We keep hearing from labs and small makers who slice silicon, silicon carbide, sapphire, ceramics, glass and magnets. Production-line wire saws are far too big for them, and cutting one slice at a time takes days. I'd like us to build a small multi-wire diamond saw that turns one block into a full set of slices in a single cut. Think of about 30 a year. It's a premium machine: they pay for flat slices and long life, but I don't want money spent where the cut doesn't gain from it.

Their stock is 8-inch, so plan for blocks up to a 200 mm cube, which weighs 60 kg in magnet alloy. Slices run from 0.4 to 10 mm. It has to take ordinary bought diamond wire up to 0.25 mm thick, run it at 900 m/min under a steady 25 N, and carry at least 2.5 km of it. Wire is their biggest running cost, so use up as much of its life as you can. Their own fitter must be able to change whatever the wire wears out.

Closed up, it must stand on 1.5 by 1.25 m of floor under a 2.4 m ceiling, and weigh less than 4 tonnes. The operator's controls may reach out into the aisle. They have 400 V three-phase, and we may draw 30 kW at most. Their chiller gives 15 L/min of water at 15 °C through 19 mm hoses with G3/4 fittings; the room is at 15 to 30 °C. The cutting fluid is water-based and full of grit, and the electronics have to stay dry. Nobody may be able to reach the wire while it runs, yet the operator needs to see the cut, and has to thread new wire by hand.

## Design

**Getting a 200 mm cube through a loop of wire**

To make every slice in one pass, I wind one wire many times round grooved rollers. One flat run of parallel strands is then the cutting web, and the block has to pass right through it into the loop. With two rollers of 140 mm, the return run lies only 140 mm above the web, and a 200 mm block hits it. Rollers of 230 mm would clear it, but a solid cylinder of that size has about seven times the inertia, and I want to reverse the wire all day. So I take three rollers of 140 mm. The lower pair stands 380 mm apart, which leaves 240 mm between them and 20 mm on each side of the block. The third is 250 mm higher. At the upper stop the block's top is 40 mm below that roller and 20 mm below the spray pipes.

The block rises into the web from below. Pushing it down from above would need a column over the loop, and 60 kg lifted overhead. A rising table takes the work plate in from the front, 920 mm above the floor. The price is a feed that stands under the swarf, so its ram comes up through a bellows on a collar that is higher than the drip pan's rim.

The stroke is 220 mm: 200 for the cut, and at each end 6 to the limit sensor and 4 more to a steel stop. The block is glued to 10 mm of sacrificial glass. At the sensor the web is nearly 6 mm into the glass, and at the stop, with the grooves drawn, it is still 0.2 mm short of the steel plate.

**Twenty-three kilonewtons on a roller that must come out**

With thin wire, slices of 0.4 mm need a pitch of about 0.5 mm, so 400 strands cross the block. I size for 32 N instead of 25: 400 × 32 N = 12.8 kN in each run. On a lower roller the two runs add up to 22.9 kN.

Rollers held at one end only would be easy to change. But the load acts 178 mm in front of the nose bearings: 22.9 kN × 0.178 m = 4.1 kN m, or about 190 MPa reversing at every turn in a 60 mm shaft, and the web would tilt. So an arch in front carries a second bearing pair for each roller. The roller sits between two ground cones and is pulled tight by one long M16 bolt. With the bolt out and the tail spindle jacked off, it leaves sideways through a hood door. Its polyurethane coat is cast on a stainless core and can be regrooved.

At 900 m/min a roller turns at 900 / (π × 0.14) ≈ 2,050 rpm. A 4.4 kW servo that reaches 3,000 rpm drives each one directly through a bellows coupling. Belts from one large motor would stretch, and the wire would have to make up the difference between the rollers. The two wire spools use the same spindle cartridge and motor, so I make one design 150 times a year.

Everything hangs on one frame. A weldment would be lighter, but it has long seams to relieve and damps less. I choose grey iron, cast on a foam pattern, with pedestal walls of 50 mm. It is stress-relieved before machining. Each spindle seat is bored in line with its motor seat and, for the rollers, with the tail seat.

**Using up the wire without snapping it**

The wire runs forward, then back a little less, so fresh wire creeps in while each metre cuts many times. Five pulleys a side lead it from the web to a spool, and a traverse lays it evenly over 100 mm.

At each reversal something must take up slack at once. A hanging weight for two strands of 25 N would be 5 kg, with its own inertia. I use a 110 mm arm straight on a servo in torque mode instead: 2 × 25 N × 0.11 m = 5.5 N m, against a rating of 11.5. Its swing of 20° each way stores 75 mm of wire each way. A load cell under one pulley on each side reads the real pull.

Most pulleys run the wire at 120 mm diameter. They are aluminium with cast polyurethane rims, turned light because the wire itself has to speed them up. The two that turn the wire rearward from the rollers are 80 mm, the tightest bend on its way.

**Wet in the middle, dry above, wire at the sides**

A separate electrical cabinet 400 mm deep beside the machine would make it 1.49 m wide, and I have 1.25. So the electronics go inside. A stainless hood covers the wet web. Behind it a bulkhead fits round the headstock. On each side a shelf parts the wire bay below from the electrical bay above. The wire passes the bulkhead through slots of 30 by 16 mm without touching, and gutters lead back what the first pulleys throw off. The roof fan draws 600 m³/h past the drives, so 2 kW warms the air by about 10 K.

At 30 a year no press tool pays, so the enclosure is laser cut, folded and welded, mostly from 2 mm sheet: painted mild steel for the cabinet, painted stainless for the hood. It keeps 8 mm clear of the raw headstock and is shimmed at its lugs, so neither has to be accurate to the other.

Nine guards are interlocked. The seven that lead to the wire (hatch, two hood doors, two wire doors, two corner covers) have spring-bolted locks that let go only at standstill. The two electrical doors have coded switches. Polycarbonate windows show the web and the pulleys that lay the wire. For threading, a key switch allows a creep of 2 m/min while a three-position grip is held. The touch screen hangs on an arm that swings through 120°, because a fixed panel would take the place of a door or the hatch.

Coolant, 45 L of it, circulates from a tank that draws out at the rear. I buy the pump, screen, plate exchanger, servos, bearings, rails, ball screws, locks and switchgear.

**Order of building**

Level the frame. Fit the five cartridges and their motors, then the feed from rails to table, then traverses, arms, pulleys and spools. Slide in the tank. Lower the finished cabinet over the frame and put the drives in through its doors and its open rear. Fit rollers, tail spindles and spray pipes, then hood, screen arm, doors and rear covers.

**Check against the brief**

- 200 mm cube, 60 kg: met for a bare cube, which clears the web by 6 mm at the lower limit sensor. With an 8 mm lead-in strip glued on top it would touch the web there, so such a block may be only about 195 mm high. A full-height block must get a 4 mm strip, which leaves 6 − 4 = 2 mm; a trial cut has to show that it still guides the wires. There is no hoist, so a 60 kg block needs a lift table in front. We must supply it, with a bridge through the hatch to the feed table, so that the block is slid in and never carried; that adds to the price.
- Slices of 0.4 to 10 mm: missed at the thin end, the rest to be tested. The rollers drawn have a 2 mm pitch, so their thinnest slice is about 2 − 0.25 = 1.75 mm. Leaving grooves empty gives some thicker slices, most other thicknesses need their own grooving, and the finest needs shallower grooves than these. A second set of three rollers, grooved at 0.5 mm, must be added and tried. For a 0.1 mm kerf, 25 N would load the wire beyond 25 / (π/4 × 0.1²) = 3,180 MPa, so its pull must be set from its breaking load.
- 900 m/min: met on speed. The bare 116 mm spool barrel sets the limit, π × 0.116 × 3,000 = 1,093 m/min. In the cut, the roller motors' 13.2 kW cover 13,200 / 15 = 880 N of drag; the real drag must be measured.
- 25 N: met on torque. Its steadiness at reversals is to be tested.
- 2.5 km of wire: met. It fills about 4 mm of the 22 mm between barrel and flange edge.
- Wire life: to be tested.
- Floor and ceiling: met, at 1.33 by 1.09 m over grip, handles and latches, and 2.12 m high.
- Under 4 tonnes: to be tested on the scales. The estimate is 3.5 tonnes with coolant.
- 30 kW: met in steady running. Four spindle motors at 4.4 kW (one spool feeds the other), two arms at 1.8 kW and 1.6 kW for the rest make 22.8 kW. The rating is 25 kW, or about 45 A at a power factor of 0.8. Speeding up can take three times the torque, so the drives must be limited to keep the whole machine within 30 kW.
- Chiller: the G3/4 ports and 19 mm barbs fit. A 4 °C rise in 15 L/min removes 4.2 kW; whether that is enough is to be tested.
- Dry electronics at 30 °C: to be tested. It depends on foam and sealant laid by hand.
- Wire out of reach: met in the layout. The corner covers' 16 mm slots lie over 300 mm from the wire; ISO 13857 asks for 120. The safety functions are to be validated.
- Wear parts changed by the customer: met for rollers and spools. The pulleys unscrew too, but some on each side sit partly behind a door's frame, so reaching them is to be tested.
- Seeing and threading: the hatch window faces the web; the view through the spray is to be tested. A turn of the web is 1.45 m, so at 2 m/min 100 turns take 72 minutes and 400 nearly 5 hours. A quicker way must be worked out.
- Flat slices and long life: not shown. The buyer must give limits for both, and trial slices must be measured.
- Cost: not costed.

Three weak spots remain. The tail bearings last about 9,500 hours at the finest pitch, 32 N and 900 m/min (two 53 kN bearings under 10.9 kN), and nothing measures their temperature, so a sensor must be added at each. The feed's gearbox could push far harder than the screw's 7.1 kN support allows, so the drive must limit it. And the screen passes fine swarf: 100 kerfs through a full silicon block put about 2.6 kg into 45 L, so the coolant is changed after every such block. The fine rollers make 400 kerfs of 0.5 − 0.4 = 0.1 mm, which is 1.6 litres or about 3.7 kg of silicon, so part of the coolant must be changed during that cut, and their trial has to show that the slices stay flat.

The model that follows doesn't yet have the lift table, the fine rollers, the thinner strip or the bearing sensors. I won't release the machine without all four.

design.py (build123d, millimetres) builds the pieces and their assembly, and ends with product, the parts list, where each made piece names the folder of its shop programs. Its other words: bodies: what moves as one, the first standing still; joins: how the copies of a body hold; joints: a tree, each at 0 in the pose drawn; stops: copies that meet at the end of a range; loops: pins that close a linkage; couples: gears, screws, belts and cables; springs: their two ends; cables: drawn only; order: each copy with the way it comes from, and how far; show: about six seconds of the product at work; bends: pressed aside as the other moves; carries: the load of its use; yearly: how many are made in a year; spec: the ratings, loads, sizes and flows of such a product; drives: what moves each axis; tools: tool points with their payload; harnesses: wires and cables with their ends, holds and runs, cut to length; fills: oil, gas, sand, potting or vacuum in a vessel, not drawn. Part 1 of 9:

FILE: design.py
"""Small multi-wire diamond saw: three grooved rollers in a cast frame, a rising table, and a wire bay on each side.

+x runs from the rear to the hatch. Side -1 is the left (-y, supply spool), side +1 the right (take-up spool).
"""

import math
from collections import namedtuple

from build123d import *


SIDES = {-1: "left", 1: "right"}

# ---- Enclosure
LENGTH, WIDTH = 1200, 1060
FRONT, FLANK = LENGTH / 2, WIDTH / 2
SKIRT_Z, LEDGE_Z, ROOF_Z = 130, 836, 1880
SHEET = 2  # also the inside radius of its bends
BEND = 2 * SHEET  # what a square bend takes of an outside size
REAR = SHEET - FRONT  # the face that the rear covers lie on
EAVES_Z, DECK_Z = ROOF_Z - SHEET, LEDGE_Z - SHEET
STEP_X = 50  # where the tall cabinet ends and the hood begins
STEP_FLANGE, REAR_FLANGE = 80, 32
APRON_R = 75
HOOD_X, HOOD_Y, HOOD_R = 545, 480, 50
HOOD_SEAL, HOOD_FOOT, HOOD_RIM, HOOD_FLANGE = 2, 3, 35, 25
HOOD_SCREWS = [(x, s * 457) for s in SIDES for x in (110, 270, 430)] + [(522, y) for y in (-340, 0, 340)]
HOOD_TIES = [(465, z) for z in (880, 1760)]  # y, z
CABINET_PLAY = 8  # round the raw casting, for 3 of error in the weldment and 2 in the iron
BULKHEAD_SEAL, BULKHEAD_SILL, WIRE_WAY = (20, 3), (5, 16), (30, 16)  # width and thickness; the gap over the deck, and the seal's height there; the wire's slot
BULKHEAD_LIP = 1.5  # its inner edge is cut this much small, and bends aside on the headstock
SHELF_Z, BAND_Z = 1085, (1085, 1235)
BAY_X = -275  # middle of shelves and electrical panels
REAR_SCREW_Y, REAR_SCREW_Z = 513, ((170, 605, 1040), (1340, 1770))  # lower and upper cover
TANK_MOUTH, TANK_DOOR, HOSE_SLOT = (215, (196, 755)), (245, (440, 770)), 40  # half width, and from and to which height
TANK_DOOR_SCREWS = [(s * 230, 580) for s in SIDES]
LUG, LUG_HOLE, LUG_SHIM = (52, 50, 5), 36, (35, 4)  # reach, width, thickness. The ledge seats on the deck's milled rim, and each lug is packed to suit
LOOSE = {5: 12, 6: 13, 8: 16}  # holes under wide washers, where a weldment meets the casting or another weldment
LUG_X, LUG_Y = (-400, 484), 330
VENT_HALF, VENT_HIGH, VENT_TOP_X, VENT_FOOT_X = 150, 84, -150, -72  # roof cover
VENT_SLOTS, VENT_SLOT, VENT_SLOT_X, VENT_PITCH = 8, (60, 14), -365, 50
REAR_SLOTS, REAR_SLOT, REAR_SLOT_PITCH = 12, (56, 16), 22
FAN_X, FAN, FAN_INLET, FAN_HOLES, FAN_SOCKET = -455, (240, 220, 76), 160, 210, (-60, -108)  # its plate, wheel and height
CORNER_X, CORNER_Y, CORNER_Z, CORNER_HIGH = 82, 242, 486, 600  # opening of a corner cover
LOUVRE, LOUVRE_X, LOUVRE_ROWS = (116, 16), (202, 402), 10
CENTRE_PANEL, CENTRE_Z, CENTRE_LAP = (366, 548), 482, 18
CENTRE_SCREWS = [(s * 176, z) for s in SIDES for z in (-267, 0, 267)]
DATA_PLATE, DATA_T, DATA_Z = (165, 116), 1, 656
HANDLE_D, HANDLE_SPAN, HANDLE_OUT = 22, 120, 53
CORNER_HANDLE_Y, HATCH_HANDLE = 293, (242, 1260)
CATCH_Y, CATCH_STUDS, RIB_T, RIB_IN = 222, (-18, 18), 3, 25
CORNER_LOCK, LOCK_TONGUE = ((12, 48), 110, 30), ((32, 60), 4, 24)  # from the studs toward the cover, height, and depth

# Doors: the opening's middle and size, then the window's middle and size.
Door = namedtuple("Door", "x z wide high window")
UPPER_DOOR = Door(-287, 1448, 442, 638, None)
WIRE_DOOR = Door(-287, 670, 442, 746, (-260, 711, 260, 500))
HOOD_DOOR = Door(260, 1282, 362, 694, (276, 1296, 210, 462))
DOOR_GAP, DOOR_DEEP, WINDOW_R = 2, 25, 12
HINGE_IN, HINGE_END, HINGE_NOTCH = 7, 90, 16  # the pin lies this far inside the door's edge and face
DOOR_SWING = 100  # its stay stops a door 4 degrees before the skin would meet the wall's edge
STAY_AT, STAY_IN, STAY_LINK = 230, (7, 37), (188, 18, 3)  # its pivots on door and frame: along from the hinge pin, and inward
STAY_LUG, STAY_SHOULDER, STAY_PEG = (80, 6), (8, 5), (5, 17)  # length and thickness; the screw's shoulder; the stop peg's size and reach
STAY_DROP, CORNER_STAY_DROP = 23, 6  # under the opening's top
JAMB_DEEP, JAMB_LIP, JAMB_LAP, JAMB_HINGE_LAP, JAMB_GUSSET = 34, 16, 10, 36, 90
DOOR_SEAL, SEAL_R, BEHIND_DOOR = 10, 2, 62  # the last is where a hand passes between jamb and works
HINGE_SEAL, WEEP, WEEPS = (12, 31.5), (20, 5, 13), (-90, 90)  # width and height, of which the door takes 1.5; the wet jambs' drains, and how far from their floor
LATCH, LATCH_IN, LATCH_PIVOT, LATCH_SCREWS = (36, 122, 6), 37, 42, (10, -45)
GUARD_IN = 44  # guard switch, or guard lock's pin, from the opening's corner
GUARD_LOCK, LOCK_MOUTH, LOCK_SCREWS, LOCK_PIN_IN = ((-22, 68), 30, 25), (16, 18), [(-16, 0), (16, 0)], 16  # about its pin
PANE, PANE_SEAL, PANE_LAP, PANE_STUD = 5, 2, 22, 12
STUD_FOOT, STUD_HOLE = 8, 8.5  # weld studs M4
HATCH_Y, HATCH_Z, HATCH_CUT, HATCH_DEEP, HATCH_OFF = 290, (874, 1597), 100, 16, 17
HATCH_WINDOW = (0, 1280, 366, 500)
PANE_STUDS = {WIRE_DOOR.window[2:]: (2, 3), HOOD_DOOR.window[2:]: (2, 4), HATCH_WINDOW[2:]: (3, 4)}  # across and down, by the window's size
HATCH_LAP, HATCH_SEAL, HATCH_SEAL_LAND = 35, (16, 20), 4
HATCH_STUDS = [(s * 277, z) for s in SIDES for z in (1010, 1550)]
HATCH_SWITCH = (263, 1610)
HATCH_LOCKS = [(s * 277, 1260) for s in SIDES]
HATCH_REST = (32, 8, 15)

# ---- Arm and pendant
PIVOT, ARM_ANGLE, ARM_REACH, ARM_TOP = (-203, 425), 53, 960, 2117
ARM_RANGE, PENDANT_RANGE = (-30, 90), (-60, 60)  # the grips stay 50 clear of the hood
ARM_BASE, ARM_DISC, ARM_NECK = (155, 20), (200, 12), 105
ARM_SCREWS = 110  # square
ARM_JOURNAL, ARM_BORE, ARM_BUSH, ARM_PLAY = 80, 50, (85, 25), 0.06
ARM_SEAT, ARM_STOP_Z, ARM_DOG, DOG_R, DOG_PLAY = 75, 37.5, (16, 25, 12, 8), 34, 0.5  # the dog screw and its point to ISO 4028, and how near that comes to the axis
ARM_BRAKE, BUSH_HOLE, NIPPLE_D = (10, 16, 7, 3), 8.5, 6  # the brake screw's thread and its tip
BUSH_Z = (ARM_SEAT - ARM_BUSH[1], 0)
BUSH_SHRINK = 0.08  # the bore is turned to E6: pressing closes it by 0.05, which leaves 0.09 of play
ELBOW, TUBE, TUBE_WALL, TUBE_R = 120, 80, 6, 9  # hot-finished tube, EN 10210
ROOT_ELBOW, END_ELBOW = (160, 162), (140, 200)  # reach from the upright axis, and height
SOCKET, SOCKET_PLAY, SOCKET_R = 70, 0.4, 8.5  # tube in elbow
SOCKET_SCREWS = (20, 50)
BEAM_X, BEAM_THICK = (-330, -100), 20  # under the roof
CABINET_EYE, CABINET_EYES = 12, [(sum(BEAM_X) / 2, s * 290) for s in SIDES]  # eye bolts over its centre of weight lift the cabinet
PENDANT, PENDANT_TOP, PENDANT_RIM, FACE_T = (460, 465, 135), 1670, 30, 3
SWIVEL, SWIVEL_SPIGOT, SWIVEL_PIN_R, SWIVEL_PLATE = (158, 20), 70, 56, (150, 120, 10)
SLIP_WASHER, SWIVEL_THREAD, SWIVEL_RELIEF = 2, (-36, -19), (-19, -15)
SCREEN, SCREEN_UP = (260, 205), 21
SCREEN_STUDS = [(s * 158, SCREEN_UP + v) for s in SIDES for v in (-90, 90)]
FACE_STUDS = [(s * 212, v) for s in SIDES for v in (-170, 170)]
PENDANT_EARTH = (-188, -70)
BUTTONS, STOP_BUTTON = [(u, -122) for u in (-120, -40, 40, 120)], (117, -160)
SELECTOR = BUTTONS[2]  # the third control is the key switch for run, set-up left and set-up right
PUSH_BUTTONS = [point for point in BUTTONS if point != SELECTOR]
GRIP, GRIP_BAR = (80, 260), 20

# ---- Rollers and web
ROLLER_D, ROLLER_SPAN, ROLLER_Z, ROLLER_RISE = 140, 380, 1245, 250
ROLLERS = {"top roller": (0, ROLLER_Z + ROLLER_RISE), "left roller": (-ROLLER_SPAN / 2, ROLLER_Z), "right roller": (ROLLER_SPAN / 2, ROLLER_Z)}
WORK_X, WORK, COAT_LONG, CORE_D = 265, 200, 240, 100
WIRE_PULL, FINEST_PITCH = 32, 0.5
WIRE_D, WEB_PITCH, GROOVE = 0.25, 2, 0.5  # 90 degree grooves, on whose flanks the wire lies; a coarse set of rollers
WEB_R = ROLLER_D / 2 - GROOVE + WIRE_D / math.sqrt(2)
WALL_X, PAD_X, ARCH_X = 95, 100, (455, 495)

# Spindle cartridge, along its axis from the pad that it is screwed to. The spools run on the same one.
FLANGE_D, FLANGE_T, FLANGE_PCD = 175, 15, 150
CARTRIDGE_D, CARTRIDGE_LONG, GLAND_D, GLAND_T, GLAND_PCD = 130, 240, 126, 14, 110
NOSE_PAIR, REAR_PAIR = -13, -204  # the middle of each bearing pair
SHAFT_END, SHAFT_END_D, COUPLING_AT, MOTOR_AT = -295, 35, -260, -399  # short enough to pass between headstock and arch
KEY, KEY_AT = (10, 8, 28), -278  # DIN 6885
CONE_AT, CONE_D, CONE_TIP, CONE_LONG, CONE_BORE = 32, 70, 60, 18, 58
DRAW_D, DRAW_AT, DRAW_LONG, DRAW_THREAD, LOCK_WASHER = 16, 18, 380, 38, (17, 30.7, 3.4)
SHAFT_THREAD, SHAFT_RELIEF = (-239, -225), (-225, -220)
DRIVE_PIN, DRIVE_PIN_AT, DRIVE_SLOT = (6, 14), (24, 37), (6.2, 9)  # pin, its foot's radius and height, and the slot's width and depth
SPINDLE_SEAL, SEAL_AT, GLAND_GAP = (70, 85, 8), 12, 0.1  # the gland bears on the bearing, and its flange stays clear
GLAND_RING, GLAND_GROOVE, GLAND_GUTTER, GLAND_DRAIN = (92.6, 1.5), (11.5, 13.5), (82, (21.5, 26.5)), (4, 255)
COVER_T, SPANNER_HOLE = 8, (8, 305, 50)  # the hole's size, height and angle
TAIL_CONE, CORE_END, TAIL_SEAL_AT, TAIL_PAIR = 318, 330, 340, 362.5  # beyond its cone the core is a skirt that turns round the tail housing's nose
LABYRINTH, TAIL_GUTTER, TAIL_DRAIN = 0.5, (77, (326.5, 331.5)), (4, 270)  # running gap, and the gutter before the seal with its drain
TAIL_COLLAR = sum(TAIL_GUTTER[1]) / 2
TAIL_SEAL, TAIL_FLOAT, TAIL_RELIEF, SHROUD = (50, 72, 8), 0.5, (380, 384), (106, 22)
TAIL_D, TAIL_FLANGE_T, CAP_D, CAP_T, CAP_PCD = 82, 6, 110, 8, 94
TAIL_SEAT, TAIL_END = ARCH_X[1] - PAD_X, 396
CAP_BOSS, CAP_SINK, CAP_PLUG = (58, 7), 5, (37, 10, 1.5)
BEARING_NIPPLE, FRAME_WAY, GREASE_WAY, GREASE_GROOVE = 8, 6, 3, (4, 1)  # thread; the bores in frame and housing; width and depth
NOSE_GREASE, TAIL_GREASE = (140, 160, 20), (90, 180, 0)  # the angle of each roller's nipple

# ---- Frame
SLAB, SLAB_Z, BED_Y, BED_Z = (1150, 1016), 102, 450, 200
FEET = [(x, s * 452) for s in SIDES for x in (-535, 0, 535)]
FOOT_D, FOOT_BOLT, FOOT_PAD, FOOT_CUP, FOOT_BOSS = 30, 200, (100, 22), 30.5, 66
FOOT_CORNER, FOOT_COLLAR = 20, (40, 46)
CAST_WALL, BOX_Y, BOX_X = 50, 270, -585
BED_POCKET_X, BED_POCKET_Y = (-400, -140, 120, 380), ((-345, 110), (0, 380), (345, 110))  # middle and width
BAY_PAD = 275  # machined faces in the wire bays
POCKET_MOUTH, MOTOR_WELL, HEAD_CORE, BED_POCKET = 175, 65, (90, 1390), 100  # half widths, and the core's top
BRACKET_WAIST, BRACKET_FOOT, BRACKET_WALL_Z = 400, 420, 445
RAIL_WALL_X, RAIL_PAD_X = (35, 115), 120
DECK_X, DECK_Y, DECK_UNDER, TROUGH_Y, TROUGH_Z = 535, 470, 760, 432, 795
CORNICE_Z, HEAD_R, HEAD_BACK = (1080, 1130), 112, PAD_X + MOTOR_AT
HEAD_Y = ROLLER_SPAN / 2 + HEAD_R
MOTOR_WALL, MOTOR_RING, CAST_R, SPINDLE_PAD = 34, (140, 8), 15, 190
RAIL_PAD_Y, RAIL_PAD_Z, RAIL_SHOULDER = (30, 100), (245, 750), 5
TENSION_PAD, GAUGE_PAD, GUIDE_PAD = (184, 194), 84, 44
HOIST_EYES = [(-540, s * 245) for s in SIDES]  # M24
POCKET_WAY, GAUGE_WAY, WAY_D, NOTCH_X, NOTCH_Y = (330, 460), (-320, 965), (50, 30), -505, 75  # cored ways for cables and oil, and a notch in the cornice
ARCH_TOP, ARCH_BEVEL = ROLLER_Z + ROLLER_RISE + HEAD_R, 80
ARCH_BOSS_R, ARCH_GAP = 72, [(60, 1422), (142, 1345), (142, ROLLER_Z), (180, ROLLER_Z), (180, 900)]
GUTTER_Y, GUTTER_OUT, GUTTER_Z = (205, 154, 138), 44, (1118, 1146, 1158, 1170, 1192)
GUTTER_SCREWS = [(s * 88, 1132) for s in SIDES]
DRIP_X, DRIP_Z, DRIP_T, DRIP_WIDE, DRIP_SCREWS = 398, 1160, 3, 32, [(466, 1142), (484, 1142)]

# ---- Feed, drawn at the bottom of its stroke
CUT_DEEP, RUN_OUT, OVERTRAVEL = 200, 6, 4  # at each end: from the cut (clear of the web, or into the glass) to the limit sensor, and on to the stop
STROKE, FEED_LEAD, FEED_RATIO, FEED_THRUST = CUT_DEEP + 2 * (RUN_OUT + OVERTRAVEL), 5, 20, 5000  # the last in N
FEED_RAIL_Y, FEED_RAIL_Z, FEED_BLOCK_Z = 70, 500, (320, 460)
RAM, RAM_CORE, RAM_Z, SLIDE_FOOT, SLIDE_T = 200, 110, (705, 895), 285, 30
SHOULDER_Z, NUT_Z, NUT_BLOCK, NUT_EAR, NUT_WAIST = 625, 649, (120, 120, 40), 40, 68
NUT_BLOCK_SCREWS = [(s * 50, z) for s in SIDES for z in (10, 30)]
PIER_X, PIER_Y, PIER_PAD_Y, BRIDGE_T, BRIDGE_EAR = (200, 250), 110, 168, 30, 40
BRIDGE_Z, BRIDGE_SCREWS, BRIDGE_DOWELS = SHOULDER_Z - 2 - BRIDGE_T, (-156, -124, 124, 156), (-140, 140)
BRIDGE_SLOT = (10, 8, 13)  # long, wide and deep
LANTERN_D, LANTERN_BORE, LANTERN_PCD, LANTERN_WINDOW, GEARBOX_Z = 126, 100, 113, (40, 80, 40), 449
COLLAR, COLLAR_T, COLLAR_SEAL, BELLOWS_SCREWS, BELLOWS_FLANGE = 280, 40, 2, 260, 3  # the collar stands higher than the rim of the pan
TABLE, TABLE_SCREWS, TABLE_DOWEL_DEEP, TABLE_POCKET = (290, 300, 25), 165, 16, (40, 17)
PLATE_T, PLATE_DOWELS, GLASS_T, BLOCK_HIGH = 35, [(-WORK / 2 - 4, s * 60) for s in SIDES], 10, 70
LEAD_IN = (12, 50, 8)
CLAMP_Y, CLAMP_SCREWS, CLAMP, CLAMP_HEEL = 118, (-50, 50), (150, 28, 18), 6
PAN, PAN_T, PAN_SEAL, TROUGH_BEVEL = (356, 860, 37), 1.5, 8, 4
DRAIN, DRAIN_D, DRAIN_LONG = (200, -178), 60, 60  # it passes the pump's whole 63 L/min with 25 standing in the pan
FEED_STOP, FEED_STOP_Y = (24, 20), 58  # square and height of the blocks on the slide's face, which meet the bridge from above and below
FLAG_Y, FLAG_Z, FLAG_T, FLAG_SCREWS = (-100, -54), (308, 332), 8, [(-78, 320), (-62, 320)]
LIMIT_X, LIMIT_Y, LIMIT_Z, LIMIT_SCREWS = FLAG_T - 35, -92, (FLAG_Z[0] + OVERTRAVEL, FLAG_Z[1] + STROKE - OVERTRAVEL), [(-130, 340), (-130, 520)]
PLATE_GROOVE = (7, (7, 15))  # depth, and from and to above the table

# ---- Wire bays. Each side's pulleys lie in one upright plane, but for the lead pulley
WIRE_Y, PULLEY_R, LEAD_R, LEAD_LEAN = 345, 60, 40, 18
POSTS = {"Short post": 18, "Middle post": 34, "Long post": 60, "Lead post": 60}  # from its seat to the wire
POST_D, LEAD_POST_D, POST_BORE = 24, 32, 8.4
RIM_WIDE, RIM_DEEP, RIM_LIP, RIM_ROOT = 10, 7, 3, 0.4
HUB_BOSS, HUB_WEB, HUB_SEAT_D, HUB_CLIP = 38, 5, 27.98, (29.4, (8, 9.3))  # seat 28 P7, groove to DIN 472
HUB_HOLE = {PULLEY_R: 12, LEAD_R: 6}
PULLEY_BEARING, PULLEY_WASHER, LEAD_CAP = 8, 4, 6  # widths
LEAD_BAR, LEAD_SLOT, LEAD_FOOT, LEAD_FOOT_SCREWS = (255, 40, 12), (11, 232), (40, 76, 8), [(0, -29), (0, 29)]
DANCER, ARM_LONG, DANCER_SWING = (-483, 845), 110, 20
TENSION_Z = DANCER[1] + ARM_LONG
TENSION_PLATE, TENSION_SCREWS = (180, 190, 12), (156, 168)
BUFFER_D, BUFFER_R, BLADE, BLADE_T, BLADE_SLOT = 20, 70, 24, 12, (-87, -37, 10)
BUFFER_HIGH, BUFFER_CORE, BUFFER_COLLAR, BUFFER_STUD = 25, 12, 2, (6, 10)
ARM_HUB, ARM_KEYWAY, ARM_SLIT, ARM_CLAMP = (40, 34, 20), 14.4, 2, (24, -10)
BUFFER_ANGLE = DANCER_SWING + math.degrees(math.asin((BUFFER_D + BLADE) / 2 / BUFFER_R))
GUIDE_X, GAUGE_WRAP, GAUGE_PCD = -60, 45, 62
TRAVERSE_X, TRAVERSE_Z, TRAVERSE, TRAVERSE_LEAD = -230, DANCER[1] - 2 * PULLEY_R, 100, 4
# A traverse's sizes run from its pulley as drawn, and outward from the pad.
TRAVERSE_PLATE, TRAVERSE_RAIL_Y, TRAVERSE_AXIS = ((-165, 160), 74, 10), 45, 32
TRAVERSE_SCREWS = [(x, s * 64) for s in SIDES for x in (-155, 110)]
TRAVERSE_NUT, TRAVERSE_SHOULDER, TRAVERSE_MOTOR, CARRIAGE_X, CARRIAGE_RELIEF = 45, 70, 156, (-22, 15), (24, 1.5, 4.5)
BEARING_BLOCK, MOTOR_BLOCK, BLOCK_HALF, BLOCK_SCREW_Y, GUARD_T = (72, 89), (144, 156), 32, 25, 1.5
TRAVERSE_OVER, BUMPER, BUMPER_AT = 7, (12, 20), (26, 13)  # overtravel past each cheek of the spool; the bumpers that the carriage then meets, and their place beside the screw
END_BLOCK = tuple(CARRIAGE_X[0] - TRAVERSE - TRAVERSE_OVER - BUMPER[1] - back for back in (12, 0))
BAY_TRAY, BAY_TRAY_AT = (350, 190, 25), (-320, 398)
PULLEY_GUTTER, SPOUT, SPOUT_FALL, SPOUT_WINDOW = (375, 42, 18), (104, 854), 2, (52, 32, 866)  # its spout's x and z; degrees; and the width, height and middle of its way through the bulkhead
GUTTER_TAB, GUTTER_TAB_SCREWS = ((-365, -235), 24, 52), [(-350, 41), (-250, 41)]  # from the spout: its ends, step and top
SPOOL_Z, SPOOL_PAD_X, SPOOL_BARREL, SPOOL_WOUND, SPOOL_FLANGE, SPOOL_CHEEK = 350, -126, 116, 124, 160, 12
SPOOL_Y = WIRE_Y + SPOOL_WOUND / 2
SPOOL_END = CONE_AT + TRAVERSE + 2 * SPOOL_CHEEK
SPOOL_CONE_T, SPOOL_STUD = 14, 175

# The wire leaves each lower roller leaning outward, and its lead pulley turns it rearward.
LEAN_SIN, LEAN_COS = math.sin(math.radians(LEAD_LEAN)), math.cos(math.radians(LEAD_LEAN))
LEAVE_Y, LEAVE_Z = ROLLER_SPAN / 2 + WEB_R * LEAN_COS, ROLLER_Z + WEB_R * LEAN_SIN
RUN_Z = LEAVE_Z - (WIRE_Y - LEAVE_Y) * LEAN_COS / LEAN_SIN
GUIDE = (GUIDE_X, RUN_Z - PULLEY_R)
WRAP = math.radians(GAUGE_WRAP)
GAUGE_SPAN = (RUN_Z - DANCER[1] - PULLEY_R - 2 * PULLEY_R * (1 - math.cos(WRAP))) / math.sin(WRAP)
GAUGE = (GUIDE_X - 2 * PULLEY_R * math.sin(WRAP) - GAUGE_SPAN * math.cos(WRAP), DANCER[1] + 2 * PULLEY_R)

# ---- Coolant and oil
PORT_D, PORT_PITCH, PORT_LONG = 26.44, 1.814, 14  # ISO 228 G3/4
HOSE_BORE, HOSE_D = 19, 27
TANK_X, TANK_Y, TANK_HIGH, TANK_LIP, LID_T = (-560, 10), 200, 250, 24, 6
LID_Z = BED_Z + TANK_HIGH + LID_T
LID_SCREWS = [(x, s * 187) for s in SIDES for x in (-540, -10)]
PUMP, PUMP_PCD, PUMP_REACH, PORT_Z = (-62, -45), 115, 70, 29  # it passes the return elbow as the tank is drawn out
FILTER, FILTER_PCD, FILTER_REACH = (-260, 89), 135, 65
EXCHANGER, EXCHANGER_T, EXCHANGER_PORTS, EXCHANGER_SCREWS = (-520, 110), 55, (42, 172), (-50, 50)
BASKET, BASKET_SIZE, BASKET_RIM, FLOAT = (-415, -99), (230, 150, 110), 8, (-150, 30)  # the basket, of 3.7 litres, lifts out just inside the tank door
WEIR_HIGH, WEIR_NOTCH = 200, (150, 12, 8)  # y, width, height: it passes 5% of the flow
DRAIN_SOCKET, TANK_DRAIN, UNION_LONG = (32, 17), (-60, 21), 25  # y and height on the rear end; what the union adds to a plain barb
SIGHT, SIGHT_SPAN = (0, 150), 127
TANK_LUG, TANK_LUG_HOLE, TANK_LUG_Y = (22, 40, 4), 13, 150
RISER_Y, RISER_CLIPS = 405, (1040, 1450)
RETURN_Z, RETURN_FALL, RETURN_LONG, RETURN_TIP = 680, 2, 460, 22  # under the drain; degrees of fall; and degrees that the outlet is turned toward the basket
RETURN_BUSH, RETURN_BUSH_X = (80, 60), 70
ELBOW_D, ELBOW_R, ELBOW_LEG, ELBOW_LAP = 70, 50, 90, 35  # the moulded hose elbows at the return pipe's ends
EAR_CLIP = (7, 0.8)
HOSE_HOLE, DRAIN_HOLE = (185, 880), (DRAIN[1], round(RETURN_Z - (DRAIN[0] - RETURN_BUSH_X) * math.tan(math.radians(RETURN_FALL)), 1))  # y, z in the cross wall
HOSE_BUSH, HOSE_BUSH_X = (50, 20), 60
MANIFOLD_X, MANIFOLD_Y, MANIFOLD_Z, MANIFOLD_T, GALLERY_X = (54, 128), 145, 1635, 40, 108
MANIFOLD_SCREWS = [(66, -25), (66, 25)]
SPRAY_Y, SPRAY_Z, SPRAY_D, SPRAY_BORE, SPRAY_LONG, SPRAY_R, SPRAY_SOCKET, JET_D = 110, 1415, 20, 14, 285, 40, 5, 1
SPRAY_DROP = MANIFOLD_Z - MANIFOLD_T / 2 + SPRAY_SOCKET - SPRAY_Z
COOLING_D, COOLING = 2, [(152, 108, FLANGE_D), (360, 408, CORE_D), (367, 442, SHROUD[0])]  # jets: x on the pipe, and x and diameter of what each washes
LUBE, LUBE_SCREWS, LUBE_OUTLET = (400, 630), (-70, 70), (96, 15, 65)
# The metering block under the slide's foot feeds five drilled ways: one to the top port of each carriage, and one through the nut block to the nut.
METER, METER_SCREWS, METER_INLET = ((-100, -73), 96, 24), [(-86, -35), (-86, 35)], 86
OIL_THREAD = (9.73, 0.907)  # ISO 228 G1/8
OIL_WAY, OIL_PORT, OIL_RING, OIL_RING_SEAT, CARRIAGE_PORT = 5, 4, (5, 1.5), (8.2, 1.15), 42

# ---- Electrical bays
PANEL_T, PANEL_HALF, PANEL_LOW_Y, PANEL_HIGH_Y, PANEL_STEP_Z, PANEL_FLANGE = 3, 318, 311, 228, 1415, 36  # each reaches from the rear cover to the bulkhead, so the air must rise past the drives
PANEL_FOOT_SCREWS, PANEL_TOP_SCREWS, PANEL_SCREW_OUT = (-290, 290), (-35, 35), 20
DIN_Z, DIN_LONG, DIN_SCREWS = (1146, 1338), 560, (-272, 272)
DUCT_X, DUCT_Z, DUCT, DUCT_SCREWS, DUCT_TIE = -220, (1224, 1455), (450, 50, 80), (-190, 190), 215
DRIVE_Z, REAR_DRIVE_Z, DRIVE_DROP = 1628, 1670, 18  # the tension drives are changed from the rear; the others stand in the door's opening, and drop this far to pass it
DRIVE_ROWS = (7.62, 0), (3.81, 12)  # pitch and place of its terminals for power (630 V, 41 A) and for signals
Drive = namedtuple("Drive", "wide high deep holes hole sink z")
DRIVES = {"Spindle drive": Drive(90, 250, 230, (76, 238), 6, 50, DRIVE_Z), "Tension drive": Drive(80, 180, 180, (68, 168), 5, 54, REAR_DRIVE_Z),
          "Feed drive": Drive(50, 168, 180, (38, 156), 5, 54, DRIVE_Z), "Traverse drive": Drive(40, 168, 135, (0, 156), 5, 40, DRIVE_Z)}
PANEL_DRIVES = {-1: {"left traverse": ("Traverse drive", -120), "left spool": ("Spindle drive", -190), "feed": ("Feed drive", -265),
                     "left roller": ("Spindle drive", -340), "left tension arm": ("Tension drive", -520)},
                1: {"right traverse": ("Traverse drive", -120), "right spool": ("Spindle drive", -190), "right roller": ("Spindle drive", -285),
                    "top roller": ("Spindle drive", -380), "right tension arm": ("Tension drive", -520)}}
Device = namedtuple("Device", "wide high deep ways")
DEVICES = {"Main breaker": Device(53.4, 85, 73.5, 3), "Branch breaker": Device(53.4, 85, 73.5, 3), "Control breaker": Device(17.8, 85, 73.5, 1),
           "Drive contactor": Device(55, 114, 135.5, 3), "Pump contactor": Device(22.5, 99, 114, 4), "Power supply": Device(85, 125, 133.5, 10),
           "Controller": Device(130, 100, 75, 24), "Input output module": Device(70, 100, 75, 14), "Analogue module": Device(45, 100, 75, 8),
           "Safety controller": Device(45, 100, 114, 8), "Terminal strip": Device(104, 47.7, 47.5, 20), "Neutral block": Device(50, 47.7, 47.5, 6),
           "Earth block": Device(82, 47.7, 47.5, 10), "Earth terminal": Device(8, 47.7, 47.5, 1), "End clip": Device(9.5, 55, 35, 1)}
BRANCHES = {**dict.fromkeys(("tension", "top roller", "right roller", "right spool", "left roller", "left spool"), "Branch breaker"), "feed": "Control breaker", "traverse": "Control breaker"}
# What stands on each rail, from the rear.
RAIL_ROWS = {-1: ({**dict.fromkeys(("guard strip", "pendant strip", "sensor strip"), "Terminal strip"), "left earth": "Earth block"},
                  {"pump earth": "Earth terminal", "starter": "Pump contactor", "controller": "Controller", "analogue": "Analogue module", "digital": "Input output module",
                   "safety": "Safety controller", "supply": "Power supply"}),
             1: ({"right earth": "Earth block", "neutral": "Neutral block", "oil strip": "Terminal strip"},
                 {"main breaker": "Main breaker", "supply breaker": "Control breaker", "first contactor": "Drive contactor", "second contactor": "Drive contactor",
                  **{f"{name} breaker": piece for name, piece in BRANCHES.items()}})}
TERMINAL_OUT, TERMINAL_TIER = 28, 14  # where wires enter a device, from its back
BOARD, BOARD_AT, BOARD_HOLES, BOARD_OFF = (70, 100, 1.6), (-434, 1570), (60, 90), 10
BOARD_R, BOARD_PLUGS = 2, {"J1": (-12, -36), "J2": (12, -36), "J3": (12, 36)}
GROMMET_D, CABLE_Y, FLANK_Z = 50, SPOOL_Y, 700
PANEL_WAYS = {"link": (-480, 1458), "motors": (-540, 1458), "upper": (-540, 1518), "signals": (-540, 1810), "bus": (-120, 1810)}  # x, z
PANEL_VENTS, PANEL_VENT, PANEL_VENT_Z = (*range(-475, -180, 58), -55, 3), (44, 66, 8), 1805
SHELF_WAYS = [(13, 415), (-440, 410)]  # x, y
CABLE_BAR, CABLE_BAR_D = (-490, 420, 1425), 10  # where it turns up
HOOD_GLAND = (150, 1840)  # y, z in the bulkhead
SHELF_STUD, DOOR_STUD, FRAME_EARTH = (-200, 480), (-135, 1290), (-120, 1040)
TANK_STUD, TUNNEL_EARTH_Z = (-535, 27), 790
RESISTOR, RESISTOR_AT, RESISTOR_SCREWS, RESISTOR_WAY, LEAD_GROMMET = (430, 185, 120), (-205, 1670), (-225, 225), -464, (16, 6)  # behind the power panel, under the fan
ISOLATOR, MAINS = (455, 1160), (375, 1140)  # y, z on the rear band
ENABLER, ENABLER_OUT, ENABLER_BODY, ENABLER_HEAD = (-420, 1210), 38, (44, 130), (56, 36)  # the enabling grip hangs there by its head; each across and long
HOLDER, GRIP_SOCKET, SOCKET_SEAT, CORD_D, COIL_D, COIL_Z = (70, 70, 4), (-350, 1130), 16, 6.5, 24, (500, 1040)
INLET_Y, INLET_Z, INLET_CUT, INLET_GRILLE = 370, 1540, 224, 255
CORNICE_SEAL, CORNICE_SLOT = 10, (26, 14)  # thickness, and the reach and width of each cable's slot
MOUNT_HIGH, PAD_HIGH, APRON_PADS = 10, 6, (110, 775)

# ---- Catalogue sizes
Servo = namedtuple("Servo", "square bolts hole spigot spigot_high flange shaft reach key long encoder plug")
SPINDLE_SERVO = Servo(180, 200, 13.5, 114.3, 3.2, 18, 35, 79, 10, 210, 90, "M23")
TENSION_SERVO = Servo(130, 145, 9, 110, 6, 12, 22, 55, 8, 181, 90, "M17")
FEED_SERVO = Servo(80, 90, 6.6, 70, 3, 8, 19, 35, 6, 150, 76, "M17")
TRAVERSE_SERVO = Servo(40, 46, 4.5, 30, 2.5, 5, 8, 25, 3, 82, 36, "M17")
PLUGS = {"M23": (28, 64), "M17": (21, 52), "M12": (15, 40), "M8": (11, 30), "RJ45": (13, 22), "pluggable": (15, 10), "ring": (12, 11), "ferrule": (4, 5)}  # across, and out of the socket
Bearing = namedtuple("Bearing", "bore outside wide ball")
B7012, B32012, B32008 = Bearing(60, 95, 18, 10), Bearing(60, 95, 23, 8), Bearing(40, 68, 19, 6)
TAPER, TAIL_CUP = 15, 14.5  # the cups' angle, and the width of a 32008's
Rail = namedtuple("Rail", "long wide high waist pitch screw sink top gap block_wide block_long steel holes deep")
FEED_RAIL = Rail(480, 28, 26, 20.5, 80, 8, 12, 45, 6, 60, 97.4, 70, 40, 10)
TRAVERSE_RAIL = Rail(200, 15, 15, 11, 60, 4, 5.3, 28, 4.3, 34, 61.4, 39.4, 26, 5)
BallScrew = namedtuple("BallScrew", "d thread journal journal_long end end_long nut nut_long flange flange_t flats pcd screw")
FEED_SCREW = BallScrew(32, 285, 25, 75, 20, 30, 50, 52, 80, 12, 62, 65, 8)
TRAVERSE_SCREW = BallScrew(12, 170, 10, 36, 8, 15, 24, 40, 40, 10, 30, 32, 4)
Support = namedtuple("Support", "bore square flange flange_t pcd screw pilot seat inner")
FK25, FK10 = Support(25, 79, 98, 27, 80, 8, 63, 30, 61), Support(10, 42, 52, 10, 42, 4, 34, 17, 31)
Gearbox = namedtuple("Gearbox", "square bolts spigot spigot_high flange shaft reach key long")
GEARBOX = Gearbox(90, 100, 80, 10, 8, 22, 48, 6, 127)
HUB_D, HUB_SCREW, HUB_SEAT = 46, (-16, 16 - GEARBOX.long), 5  # its clamp for the motor's shaft
Coupling = namedtuple("Coupling", "outside long hub first second screw screw_long seat")  # first, second: each hub's bore and key
SPINDLE_COUPLING = Coupling(81, 95, 36, (35, 10), (35, 10), 10, 30, 8)
FEED_COUPLING = Coupling(66, 83, 31, (22, 6), (20, 0), 8, 25, 6)
TRAVERSE_COUPLING = Coupling(25, 32, 11, (8, 3), (8, 0), 3, 10, 3)
PITCH = {3: 0.5, 4: 0.7, 5: 0.8, 6: 1, 8: 1.25, 10: 1.5, 12: 1.75, 16: 2, 24: 3, 30: 3.5}
DOWEL_DEEP = 12
TIGHT, SNUG = 0.01, 0.03  # a k5 journal over its size, and a cartridge under its seat
CLEAR = {3: 3.4, 4: 4.5, 5: 5.5, 6: 6.6, 8: 9, 10: 11, 12: 13.5, 16: 17.5}
COUNTERBORE = {4: (8, 4.5), 5: (10, 5.5), 6: (11, 6.5), 8: (14.5, 8.5), 10: (17.5, 10.5)}
CAP_HEAD = {3: (5.5, 2.5), 4: (7, 3), 5: (8.5, 4), 6: (10, 5), 8: (13, 6), 10: (16, 8), 12: (18, 10)}  # ISO 4762: head, key
BUTTON_HEAD = {4: (7.6, 2.2, 2.5), 5: (9.5, 2.75, 3), 6: (10.5, 3.3, 4), 8: (14, 4.4, 5)}  # ISO 7380: head, height, key
WASHER = {5: (18, 2), 6: (22, 2), 8: (28, 3), 10: (20, 2)}  # across and thick: ISO 7094, and ISO 7089 for M10
CLINCH = {4: (5.4, 7.9, 2), 5: (6.4, 8.7, 2), 6: (8.7, 11, 4)}  # hole, body, height


# ======== Features that the pieces share. All but the sketches work on the part being built.

CUT = Mode.SUBTRACT
LOW, HIGH = (Align.CENTER, Align.CENTER, Align.MIN), (Align.CENTER, Align.CENTER, Align.MAX)
FLIP = Rot(180, 0, 0)
MIDDLE = [(0, 0)]


def at(origin, z=(0, 0, 1), x=(1, 0, 0)):
    return Plane(origin, x_dir=x, z_dir=z).location


def across(x, y=0, z=0):
    """Faces +x; its own x and y are the machine's y and z."""
    return at((x, y, z), (1, 0, 0), (0, 1, 0))


def outward(side, x, y, z):
    """Faces out of that side; its own x is the machine's."""
    return at((x, side * y, z), (0, side, 0))


def upright(side, x, y, z):
    """Faces out of that side; its own y points up."""
    return at((x, side * y, z), (0, side, 0), (-side, 0, 0))


def polar(r, angle):
    return r * math.cos(math.radians(angle)), r * math.sin(math.radians(angle))


def circle_of(pcd, count, start=0):
    return [polar(pcd / 2, start + 360 * k / count) for k in range(count)]


def four_on(pcd):
    """The screws of a square flange."""
    return circle_of(pcd, 4, 45)


def corners(wide, high=None):
    return [(u * wide / 2, v * (high or wide) / 2) for u in SIDES for v in SIDES]


def block(x, y, z, mode=Mode.ADD):
    """A box between two sizes on each axis; one number reaches as far to both sides."""
    spans = [sorted(v) if isinstance(v, tuple) else (-v, v) for v in (x, y, z)]
    with Locations(tuple((a + b) / 2 for a, b in spans)):
        Box(*(b - a for a, b in spans), mode=mode)


def rounds(points, d, z0, z1, place=Location(), mode=Mode.ADD):
    with Locations(*[place * Pos(u, v, (z0 + z1) / 2) for u, v in points]):
        Cylinder(d / 2, abs(z1 - z0), mode=mode)


def holes(points, d, z0, z1, place=Location()):
    rounds(points, d, z0, z1, place, CUT)


def core_hole(d, pitch):
    return round(d - pitch, 1)


def drills(points, place, z0, *steps):
    """The shapes of stepped holes on one face or several. Each step is a diameter and the height at which it ends."""
    with BuildPart() as drill:
        for d, z1 in steps:
            rounds(MIDDLE, d, z0, z1)
    return [own * Pos(*point) * drill.part for own in (place if isinstance(place, list) else [place]) for point in points]


def stepped_holes(*sizes):
    add(drills(*sizes), mode=CUT)


def tap_steps(d, z0, z1, pitch=None):
    """A blind tapped hole from the face z0, drilled three pitches deeper than its thread."""
    pitch = pitch or PITCH[d]
    return z0, (d, z1), (core_hole(d, pitch), z1 + math.copysign(3 * pitch, z1 - z0))


def taps(points, d, z0, z1, place=Location(), pitch=None):
    stepped_holes(points, place, *tap_steps(d, z0, z1, pitch))


def dowel_holes(points, d, z0, z1, place=Location()):
    """Blind reamed holes from the face z0, drilled 2 deeper."""
    stepped_holes(points, place, z0, (d, z1), (d - 0.2, z1 + math.copysign(2, z1 - z0)))


def screw_holes(points, d, head, far, place=Location()):
    """Clearance holes from the face "head" to the face "far", counterbored for cap screws."""
    wide, deep = COUNTERBORE[d]
    stepped_holes(points, place, head, (CLEAR[d], far), (wide, head + math.copysign(deep, far - head)))


def prism(sketch, z0, z1, place=Location(), mode=Mode.ADD):
    extrude(place * Pos(0, 0, z0) * sketch, amount=z1 - z0, dir=Plane(place).z_dir, mode=mode)


def turned(*profile, mode=Mode.ADD):
    """Revolves an outline of (diameter, z) or (diameter, z, corner radius) about z."""
    revolve(Plane.XZ * outline([(d / 2, *rest) for d, *rest in profile]), Axis.Z, mode=mode)


def undercut(d, shoulder, way, deep=0.6):
    """The end of a ground journal that runs up (1) or down (-1) to a shoulder: DIN 509 E. In a bore, "deep" is negative."""
    return (d, shoulder - 2.5 * way), (d - deep, shoulder - 1.4 * way), (d - deep, shoulder, 0.6)


def thread_root(d, pitch):
    """The diameter of a thread's relief groove: DIN 76."""
    return d - 1.5 * pitch


def groove(root, crest, span):
    turned((root, span[0]), (crest, span[0]), (crest, span[1]), (root, span[1]), mode=CUT)


def radial(r, z, angle=90):
    """On a round piece, facing away from its axis."""
    return Rot(0, 0, angle) * across(r, 0, z)


def outline(points):
    """A sketch through (u, v) or (u, v, corner radius)."""
    flat = [p[:2] for p in points]
    if sum(a[0] * b[1] - a[1] * b[0] for a, b in zip(flat, flat[1:] + flat[:1])) < 0:
        flat.reverse()
    with BuildSketch() as sketch:
        Polygon(*flat, align=None)
        for u, v, r in (p for p in points if len(p) == 3):
            fillet(sketch.vertices().sort_by_distance((u, v, 0))[0], r)
    return sketch.sketch


def both_ways(half):
    """An outline that is symmetric about u = 0."""
    return outline(half + [(-p[0], *p[1:]) for p in reversed(half)])


def oblong(wide, high, r=0, middle=(0, 0)):
    with BuildSketch() as sketch:
        with Locations(middle):
            RectangleRounded(wide, high, r) if r else Rectangle(wide, high)
    return sketch.sketch


def slots(points, long, wide, angle=0):
    with BuildSketch() as sketch:
        with Locations(*points):
            SlotOverall(long, wide, rotation=angle)
    return sketch.sketch


def hexagon(flats):
    with BuildSketch() as sketch:
        RegularPolygon(flats / 2, 6, major_radius=False)
    return sketch.sketch


def folded(points, t=SHEET):
    """The section of a bent strip: one face runs through the points, and the metal lies to its left. A third number is a bend's inside radius."""
    spots = [Vector(*p[:2]) for p in points]
    ways = [(b - a).normalized() for a, b in zip(spots, spots[1:])]
    lefts = [Vector(-w.Y, w.X) for w in ways]
    edges = [Edge.make_line(spots[k], spots[k] + lefts[k] * t) for k in (0, -1)]
    for depth in (0, t):
        last = spots[0] + lefts[0] * depth
        for k, point in enumerate(points[1:-1]):
            turn = math.atan2(ways[k].cross(ways[k + 1]).Z, ways[k].dot(ways[k + 1]))
            inside = point[2] if len(point) == 3 else t
            r = inside + t if turn > 0 else -inside
            centre = spots[k + 1] - ways[k] * (r * math.tan(turn / 2)) + lefts[k] * r
            arc = [centre - n * (r - depth) for n in (lefts[k], (lefts[k] + lefts[k + 1]).normalized(), lefts[k + 1])]
            edges += [Edge.make_line(last, arc[0]), Edge.make_three_point_arc(*arc)]
            last = arc[2]
        edges.append(Edge.make_line(last, spots[-1] + lefts[-1] * depth))
    return Face(Wire.combine(edges)[0])


def inset(points, by):
    """The corners of a convex outline, given anticlockwise, moved in."""
    spots, moved = [Vector(*p) for p in points], []
    for a, b, c in zip(spots[-1:] + spots, spots, spots[1:] + spots[:1]):
        m, n = (Vector(-w.Y, w.X).normalized() for w in (b - a, c - b))
        moved.append(tuple(b + (m + n) * (by / (1 + m.dot(n))))[:2])
    return moved


def box_outline(wide, high, u=0):
    return [(u - wide / 2, high / 2), (u - wide / 2, -high / 2), (u + wide / 2, -high / 2), (u + wide / 2, high / 2)]


def tray(points, deep, t=SHEET, relief=0):
    """A sheet with its outer face on z = 0 and every edge folded down. The flanges stand 0.3 apart at the corners."""
    flat = inset(points, 2 * t)  # the welds that shut the corners are not drawn
    prism(outline(flat), -t, 0)
    flat, legs = [Vector(*p) for p in flat], [Vector(*p) for p in inset(points, t + 0.2)]
    for k in range(len(flat)):
        a, b = flat[k - 1], flat[k]
        way = (b - a).normalized()
        edge = at(a, way, (-way.Y, way.X, 0))
        prism(folded([(t, 0), (-2 * t, 0), (-2 * t, -deep)], t), relief, (b - a).length - relief, edge)
        prism(oblong(t, deep - 2.5 * t, 0, (-1.5 * t, -(deep + 2.5 * t) / 2)), (legs[k - 1] - a).dot(way), (legs[k] - a).dot(way), edge)


def make_ring(bore, outside, high, lead_in=0):
    with BuildPart() as ring:
        turned((bore, 0), (outside, 0), (outside, high), (bore, high))
        if lead_in:
            chamfer(ring.edges().filter_by(GeomType.CIRCLE), lead_in)
    return ring.part


def mirrored(piece):
    with BuildPart() as other:
        add(piece)
        mirror(about=Plane.XZ, mode=Mode.REPLACE)
    return other.part


def head_outline(grow=0, foot=CORNICE_Z[0]):
    """The headstock seen from the front: the rollers' triangle, rounded, on straight flanks."""
    with BuildSketch() as sketch:
        Polygon(*ROLLERS.values(), align=None)
        offset(amount=HEAD_R + grow)
        with Locations((0, foot)):
            Rectangle(2 * (HEAD_Y + grow), ROLLER_Z - foot, align=(Align.CENTER, Align.MIN))
    return sketch.sketch


def rail_holes(rail):
    count = int((rail.long - 2 * rail.screw) // rail.pitch) + 1
    return [((k - (count - 1) / 2) * rail.pitch, 0) for k in range(count)]


def servo_screws(servo):
    """A flange of 40 has two holes, and the larger ones four."""
    return four_on(servo.bolts)[::2 if servo.square <= 40 else 1]


def coupling_screws(coupling):
    return [(-(coupling.first[0] + coupling.outside) / 4, z) for z in (coupling.hub / 2, coupling.long - coupling.hub / 2)]


def lead_place(side, x, back=0):
    """On the axis of a lead pulley, "back" inward of the wire's plane."""
    normal = Vector(0, side * LEAN_COS, LEAN_SIN)
    return at(Vector(x, side * (WIRE_Y - LEAD_R * LEAN_SIN), RUN_Z + LEAD_R * LEAN_COS) - normal * back, normal)


def lead_foot_place(side):
    return lead_place(side, WALL_X, POSTS["Lead post"] + LEAD_BAR[2] / 2) * Rot(0, 90, 0)


FLANGE_SCREWS, GLAND_SCREWS, COVER_SCREWS = circle_of(FLANGE_PCD, 6), circle_of(GLAND_PCD, 6, 30), circle_of(GLAND_PCD, 3)
TAIL_SCREWS, GAUGE_SCREWS = circle_of(CAP_PCD, 6), circle_of(GAUGE_PCD, 3)

SPINDLES = {name: across(PAD_X, y, z) for name, (y, z) in ROLLERS.items()}
SPINDLES |= {f"{word} spool": at((SPOOL_PAD_X, side * SPOOL_Y, SPOOL_Z), (-1, 0, 0), (0, -1, 0)) for side, word in SIDES.items()}
KEYED = {name: place * Rot(0, 0, turn) for (name, place), turn in zip(SPINDLES.items(), (0, -90, 90, 0, 0))}  # as each shaft and its motor's sockets stand
FEED_RAILS = [at((RAIL_PAD_X, side * FEED_RAIL_Y, FEED_RAIL_Z), (1, 0, 0), (0, 0, 1)) for side in SIDES]
FEED_STOPS = [(FEED_STOP_Y, z) for z in (BRIDGE_Z + BRIDGE_T + FEED_STOP[0] / 2, BRIDGE_Z - STROKE - FEED_STOP[0] / 2)]
BUFFERS = [polar(BUFFER_R, side * BUFFER_ANGLE - 90) for side in SIDES]
LUGS = [at((x, side * (FLANK - SHEET), SKIRT_Z), x=(0, -side, 0)) for side in SIDES for x in LUG_X]
LUGS += [at((FRONT - SHEET, side * LUG_Y, SKIRT_Z), x=(-1, 0, 0)) for side in SIDES]


# ======== Frame

ROLLER_PADS = [SPINDLES[name] for name in ROLLERS]
TENSION_PADS = [outward(side, DANCER[0], BAY_PAD, TENSION_Z) for side in SIDES]
TRAVERSE_PADS = [outward(side, TRAVERSE_X, BAY_PAD, TRAVERSE_Z) for side in SIDES]
GAUGE_PADS = [outward(side, GAUGE[0], BAY_PAD, GAUGE[1]) for side in SIDES]
GUIDE_PADS = [outward(side, GUIDE[0], WIRE_Y - POSTS["Long post"], GUIDE[1]) for side in SIDES]
MOTOR_PADS = [place * Pos(0, 0, MOTOR_AT) * FLIP for place in SPINDLES.values()]
TAIL_PADS = [place * Pos(0, 0, TAIL_SEAT) for place in ROLLER_PADS]
NOSE_NIPPLES, TAIL_NIPPLES = ([place * radial(HEAD_R, z, angle) for place, angle in zip(ROLLER_PADS, angles)] for z, angles in ((NOSE_PAIR, NOSE_GREASE), (TAIL_PAIR, TAIL_GREASE)))
SPOOL_NIPPLES = {name: place * radial(FLANGE_D / 2, NOSE_PAIR) for name, place in SPINDLES.items() if name not in ROLLERS}
GREASE_WAYS = [(NOSE_NIPPLES, HEAD_R - CARTRIDGE_D / 2 + 1), (TAIL_NIPPLES, HEAD_R - TAIL_D / 2 + 1), ([*SPOOL_NIPPLES.values()], (FLANGE_D - CARTRIDGE_D) / 2 + 1)]
MANIFOLD_PAD, BRIDGE_PAD = Pos(0, 0, MANIFOLD_Z - MANIFOLD_T / 2), across(PIER_X[1], 0, BRIDGE_Z + BRIDGE_T / 2)
TANK_LUGS = [at((TANK_X[0] - SHEET, side * TANK_LUG_Y, BED_Z), x=(-1, 0, 0)) for side in SIDES]
SPOUT_AT = Pos(SPOUT[0], 0, SPOUT[1]) * Rot(0, SPOUT_FALL, 0)
GUTTER_SEATS = {side: [SPOUT_AT * outward(side, x, BOX_Y, z) for x, z in GUTTER_TAB_SCREWS] for side in SIDES}
KEY_HOLE = 11  # a key reaches each coupling's screw
KEY_HOLES = [place * Rot(0, 0, turn) * across(0, off, COUPLING_AT - z) for place, turn in zip(SPINDLES.values(), (90, 180, 20, 0, 180)) for off, z in coupling_screws(SPINDLE_COUPLING)[:1]]

# Cable ties' mounts, each with its x along the cable
NOTCH_MOUNTS = {name: at((NOTCH_X, y, sum(CORNICE_Z) / 2), (-1, 0, 0), (0, 0, 1)) for name, y in (("left notch", -42), ("pump notch", -14), ("signal notch", 14), ("right notch", 42))}
OPEN_MOUNTS = {**NOTCH_MOUNTS, "way": upright(-1, POCKET_WAY[0] + 10, BOX_Y, 580) * Rot(0, 0, 90), "corner": outward(-1, 440, BOX_Y, FLANK_Z),
               **{f"{word} flank": outward(side, 160, BOX_Y, FLANK_Z) for side, word in SIDES.items()},
               **{f"{word} {use} deck": at((RAIL_WALL_X[0], side * y, 810), (-1, 0, 0), (0, 0, 1)) for side, word in SIDES.items() for use, y in (("motor", CABLE_Y), ("signal", 440))}}
SHADED_MOUNTS = {"tie": at((BOX_X + CAST_WALL, -14, 810), (1, 0, 0), (0, 0, 1)), "vault": at((-440, 14, CORNICE_Z[0]), (0, 0, -1)),
                 "pocket": outward(-1, 365, CAST_WALL - BOX_Y, 373),
                 **{f"{word} bracket": Pos(120, side * CABLE_Y, SPOOL_Z + FLANGE_D / 2) for side, word in SIDES.items()}}
FRAME_EARTH_AT = upright(1, FRAME_EARTH[0], BOX_Y, FRAME_EARTH[1])
TUNNEL_EARTH_AT = across(BOX_X + CAST_WALL, TANK_STUD[1], TUNNEL_EARTH_Z)

# The frame's blind tapped holes: the faces, the places on each, the thread and its depth.
FRAME_TAPS = {
    "cartridges": (list(SPINDLES.values()), FLANGE_SCREWS, 8, 22),
    "motors": (MOTOR_PADS, four_on(SPINDLE_SERVO.bolts), 12, 26),
    "tail spindles": (TAIL_PADS, TAIL_SCREWS, 6, 14),
    "feed rails": (FEED_RAILS, rail_holes(FEED_RAIL), 8, 20),
    "feed bridge": ([BRIDGE_PAD], [(y, 0) for y in BRIDGE_SCREWS], 10, 24),
    "limit bracket": ([across(PIER_X[1])], LIMIT_SCREWS, 6, 14),
    "tension plates": (TENSION_PADS, corners(*TENSION_SCREWS), 8, 22),
    "traverses": (TRAVERSE_PADS, TRAVERSE_SCREWS, 6, 14),
    "load cells": (GAUGE_PADS, GAUGE_SCREWS, 6, 14),
    "guide pulleys": (GUIDE_PADS, MIDDLE, 8, 22),
    "pulley gutters": ([*GUTTER_SEATS[-1], *GUTTER_SEATS[1]], MIDDLE, 5, 12),
    "grease nipples": ([place for places, _ in GREASE_WAYS for place in places], MIDDLE, BEARING_NIPPLE, 9),
    "lead bars": ([lead_foot_place(side) for side in SIDES], LEAD_FOOT_SCREWS, 6, 14),
    "gutter": ([across(WALL_X)], GUTTER_SCREWS, 6, 14),
    "left drip guard": ([upright(1, 0, -ARCH_GAP[-1][0], 0)], [(-x, z) for x, z in DRIP_SCREWS], 5, 12),
    "right drip guard": ([upright(-1, 0, -ARCH_GAP[-1][0], 0)], DRIP_SCREWS, 5, 12),
    "manifold": ([MANIFOLD_PAD], MANIFOLD_SCREWS, 8, 18),
    "oil pump": ([upright(1, LUBE[0], BOX_Y, LUBE[1] + 100)], [(u, 0) for u in LUBE_SCREWS], 6, 16),
    "tank": (TANK_LUGS, [(TANK_LUG_HOLE, 0)], 6, 14),
    "hood": ([Pos(0, 0, DECK_Z)], HOOD_SCREWS, 6, 16),
    "cabinet": (LUGS, [(LUG_HOLE, 0)], 8, 18),
    "cables": (list(OPEN_MOUNTS.values()), MIDDLE, 5, 10),
    "inner cables": (list(SHADED_MOUNTS.values()), MIDDLE, 5, 10),
    "earth": ([FRAME_EARTH_AT], MIDDLE, 6, 14),
    "tank earth": ([TUNNEL_EARTH_AT], MIDDLE, 6, 14),
    "hoist eyes": ([Pos(0, 0, CORNICE_Z[1])], HOIST_EYES, 24, 40),
}


def core(sketch, x0, x1, r, open_at_x0=False):
    """The shape of a room along x whose shut ends are bevelled."""
    with BuildPart() as room:
        prism(sketch, x0, x1, across(0))
        ends = room.faces().sort_by(Axis.X)
        chamfer([edge for end in (ends[-1], ends[0])[:2 - open_at_x0] for edge in end.edges()], r)
    return room.part
